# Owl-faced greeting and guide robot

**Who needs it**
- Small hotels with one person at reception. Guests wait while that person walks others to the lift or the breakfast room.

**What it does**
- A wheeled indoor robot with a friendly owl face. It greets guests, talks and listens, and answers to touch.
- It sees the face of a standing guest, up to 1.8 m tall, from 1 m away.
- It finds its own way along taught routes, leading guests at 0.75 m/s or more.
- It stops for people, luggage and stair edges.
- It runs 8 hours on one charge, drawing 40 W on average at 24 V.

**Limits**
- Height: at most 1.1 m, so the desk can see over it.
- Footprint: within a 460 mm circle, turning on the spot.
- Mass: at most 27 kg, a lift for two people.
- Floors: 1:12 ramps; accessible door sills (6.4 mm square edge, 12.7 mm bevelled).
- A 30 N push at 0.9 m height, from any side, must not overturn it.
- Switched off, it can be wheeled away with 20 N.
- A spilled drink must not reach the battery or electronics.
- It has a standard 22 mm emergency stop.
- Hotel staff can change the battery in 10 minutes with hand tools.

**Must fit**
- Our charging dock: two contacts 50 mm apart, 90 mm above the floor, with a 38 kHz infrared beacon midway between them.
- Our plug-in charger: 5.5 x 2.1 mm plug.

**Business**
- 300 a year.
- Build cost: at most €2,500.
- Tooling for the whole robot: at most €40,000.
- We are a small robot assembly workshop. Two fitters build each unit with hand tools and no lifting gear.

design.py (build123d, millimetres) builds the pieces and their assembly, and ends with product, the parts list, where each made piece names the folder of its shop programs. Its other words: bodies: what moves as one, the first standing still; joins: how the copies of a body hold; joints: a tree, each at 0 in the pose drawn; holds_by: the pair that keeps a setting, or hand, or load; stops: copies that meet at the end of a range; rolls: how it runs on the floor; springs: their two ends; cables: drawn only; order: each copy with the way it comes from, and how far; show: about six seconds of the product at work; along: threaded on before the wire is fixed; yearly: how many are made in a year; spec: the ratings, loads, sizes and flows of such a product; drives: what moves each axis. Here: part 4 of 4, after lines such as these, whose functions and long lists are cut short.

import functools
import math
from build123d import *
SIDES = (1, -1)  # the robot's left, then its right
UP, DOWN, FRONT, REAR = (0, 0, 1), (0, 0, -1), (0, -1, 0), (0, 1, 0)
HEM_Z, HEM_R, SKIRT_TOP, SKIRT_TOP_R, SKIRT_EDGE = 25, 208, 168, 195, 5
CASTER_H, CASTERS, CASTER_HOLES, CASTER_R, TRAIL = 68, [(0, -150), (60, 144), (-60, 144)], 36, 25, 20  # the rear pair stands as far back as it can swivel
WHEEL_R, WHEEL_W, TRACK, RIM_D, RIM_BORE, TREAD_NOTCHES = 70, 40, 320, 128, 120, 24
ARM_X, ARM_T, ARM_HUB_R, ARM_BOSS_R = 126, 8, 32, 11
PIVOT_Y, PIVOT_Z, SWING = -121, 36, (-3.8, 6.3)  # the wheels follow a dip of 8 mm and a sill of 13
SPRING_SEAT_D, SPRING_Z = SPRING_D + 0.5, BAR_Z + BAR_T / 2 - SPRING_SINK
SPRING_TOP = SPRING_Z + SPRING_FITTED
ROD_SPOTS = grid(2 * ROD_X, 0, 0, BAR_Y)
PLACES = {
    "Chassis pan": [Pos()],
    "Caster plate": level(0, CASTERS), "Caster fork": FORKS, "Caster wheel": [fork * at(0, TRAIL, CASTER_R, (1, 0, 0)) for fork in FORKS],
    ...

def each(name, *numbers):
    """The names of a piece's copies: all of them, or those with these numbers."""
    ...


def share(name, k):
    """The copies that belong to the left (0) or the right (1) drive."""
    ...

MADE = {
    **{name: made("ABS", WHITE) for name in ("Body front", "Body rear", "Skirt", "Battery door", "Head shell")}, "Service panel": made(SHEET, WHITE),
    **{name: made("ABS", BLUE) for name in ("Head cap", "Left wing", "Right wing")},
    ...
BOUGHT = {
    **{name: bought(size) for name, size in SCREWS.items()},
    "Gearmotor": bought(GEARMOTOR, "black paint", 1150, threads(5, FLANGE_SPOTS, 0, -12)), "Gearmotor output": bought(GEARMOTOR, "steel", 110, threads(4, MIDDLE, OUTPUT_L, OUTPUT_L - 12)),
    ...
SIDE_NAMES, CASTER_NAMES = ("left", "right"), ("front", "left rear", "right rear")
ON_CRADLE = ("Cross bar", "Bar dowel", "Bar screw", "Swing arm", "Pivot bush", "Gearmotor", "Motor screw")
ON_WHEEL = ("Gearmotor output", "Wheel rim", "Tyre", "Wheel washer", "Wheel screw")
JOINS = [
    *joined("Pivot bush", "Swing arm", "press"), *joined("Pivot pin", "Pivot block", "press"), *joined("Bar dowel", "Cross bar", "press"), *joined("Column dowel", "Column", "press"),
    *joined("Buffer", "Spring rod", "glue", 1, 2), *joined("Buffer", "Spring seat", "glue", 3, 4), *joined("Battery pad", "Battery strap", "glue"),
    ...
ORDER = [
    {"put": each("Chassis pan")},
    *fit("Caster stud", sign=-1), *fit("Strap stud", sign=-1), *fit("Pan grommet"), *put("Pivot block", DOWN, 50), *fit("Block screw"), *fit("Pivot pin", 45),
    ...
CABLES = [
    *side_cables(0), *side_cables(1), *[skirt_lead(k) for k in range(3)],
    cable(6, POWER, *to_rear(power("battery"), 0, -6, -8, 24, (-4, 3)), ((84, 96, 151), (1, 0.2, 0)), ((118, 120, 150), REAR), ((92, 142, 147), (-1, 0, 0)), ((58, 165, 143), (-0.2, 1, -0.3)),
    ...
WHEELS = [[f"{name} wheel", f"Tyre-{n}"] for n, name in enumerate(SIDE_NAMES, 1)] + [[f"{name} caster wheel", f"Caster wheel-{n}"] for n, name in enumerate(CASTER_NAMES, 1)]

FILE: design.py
product = {
    "name": "Owl-faced greeting and guide robot",
    "yearly": 300,
    "pieces": {**{name: {"folder": name.lower().replace(" ", "_"), **words} for name, words in MADE.items()}, **BOUGHT},
    "bodies": {
        "frame": each("Chassis pan"),
        "cradle": [copy for piece in ON_CRADLE for copy in each(piece)],
        **{f"{name} wheel": [copy for piece in ON_WHEEL for copy in share(piece, k)] for k, name in enumerate(SIDE_NAMES)},
        **{f"{name} caster {part}": each(f"Caster {part}", n) for n, name in enumerate(CASTER_NAMES, 1) for part in ("fork", "wheel")},
    },
    "joins": JOINS,
    "joints": [
        {"name": "suspension", "type": "hinge", "on": "frame", "moves": "cradle", "at": [ARM_X, PIVOT_Y, PIVOT_Z], "axis": [1, 0, 0], "range": list(SWING), "holds_by": "load"},
        *[{"name": f"{name} wheel", "type": "hinge", "on": "cradle", "moves": f"{name} wheel", "at": [side * TRACK / 2, 0, WHEEL_R], "axis": [1, 0, 0]} for side, name in zip(SIDES, SIDE_NAMES)],
        *[{"name": f"{name} swivel", "type": "hinge", "on": "frame", "moves": f"{name} caster fork", "at": [*spot, 58], "axis": [0, 0, 1]} for spot, name in zip(CASTERS, CASTER_NAMES)],
        *[{"name": f"{name} caster wheel", "type": "hinge", "on": f"{name} caster fork", "moves": f"{name} caster wheel", "at": list(place.position), "axis": [1, 0, 0]}
          for place, name in zip(PLACES["Caster wheel"], CASTER_NAMES)],
    ],
    "stops": [{"joint": "suspension", "at": end, "between": ["Cross bar-1", f"Buffer-{n}"]} for end, n in zip(SWING, (1, 3))],
    "springs": [{"copy": f"Spring-{n}", "from": ["frame", [*spot, SPRING_TOP]], "to": ["cradle", [*spot, SPRING_Z]]} for n, spot in enumerate(ROD_SPOTS, 1)],
    # 0.191 N m through 25:1 at 80 per cent; the driver allows twice that for a moment; 115 rpm is 0.84 m/s
    "drives": [{"joint": f"{name} wheel", "by": [f"Gearmotor-{n}", f"Gearmotor output-{n}"], "rated": 3.8, "peak": 7.6, "speed": 690, "brake": False} for n, name in enumerate(SIDE_NAMES, 1)],
    "rolls": {"along": list(FRONT), "wheels": WHEELS},
    "cables": CABLES,
    "order": ORDER,
    "show": [{"light": True, "seconds": 0.5}, {"move": {"front swivel": 180, "roll": 150}, "seconds": 0.8}, {"move": {"roll": 550}, "seconds": 1.4},
             {"move": {"front swivel": 0, "left rear swivel": 180, "right rear swivel": -180, "roll": 400}, "seconds": 1}, {"move": {"roll": 0}, "seconds": 2.5}],
    "spec": {"size": [2 * HEM_R, 2 * HEM_R, 1000], "grams": 22000, "volts": 24, "watts": 40, "run_hours": 8},
}
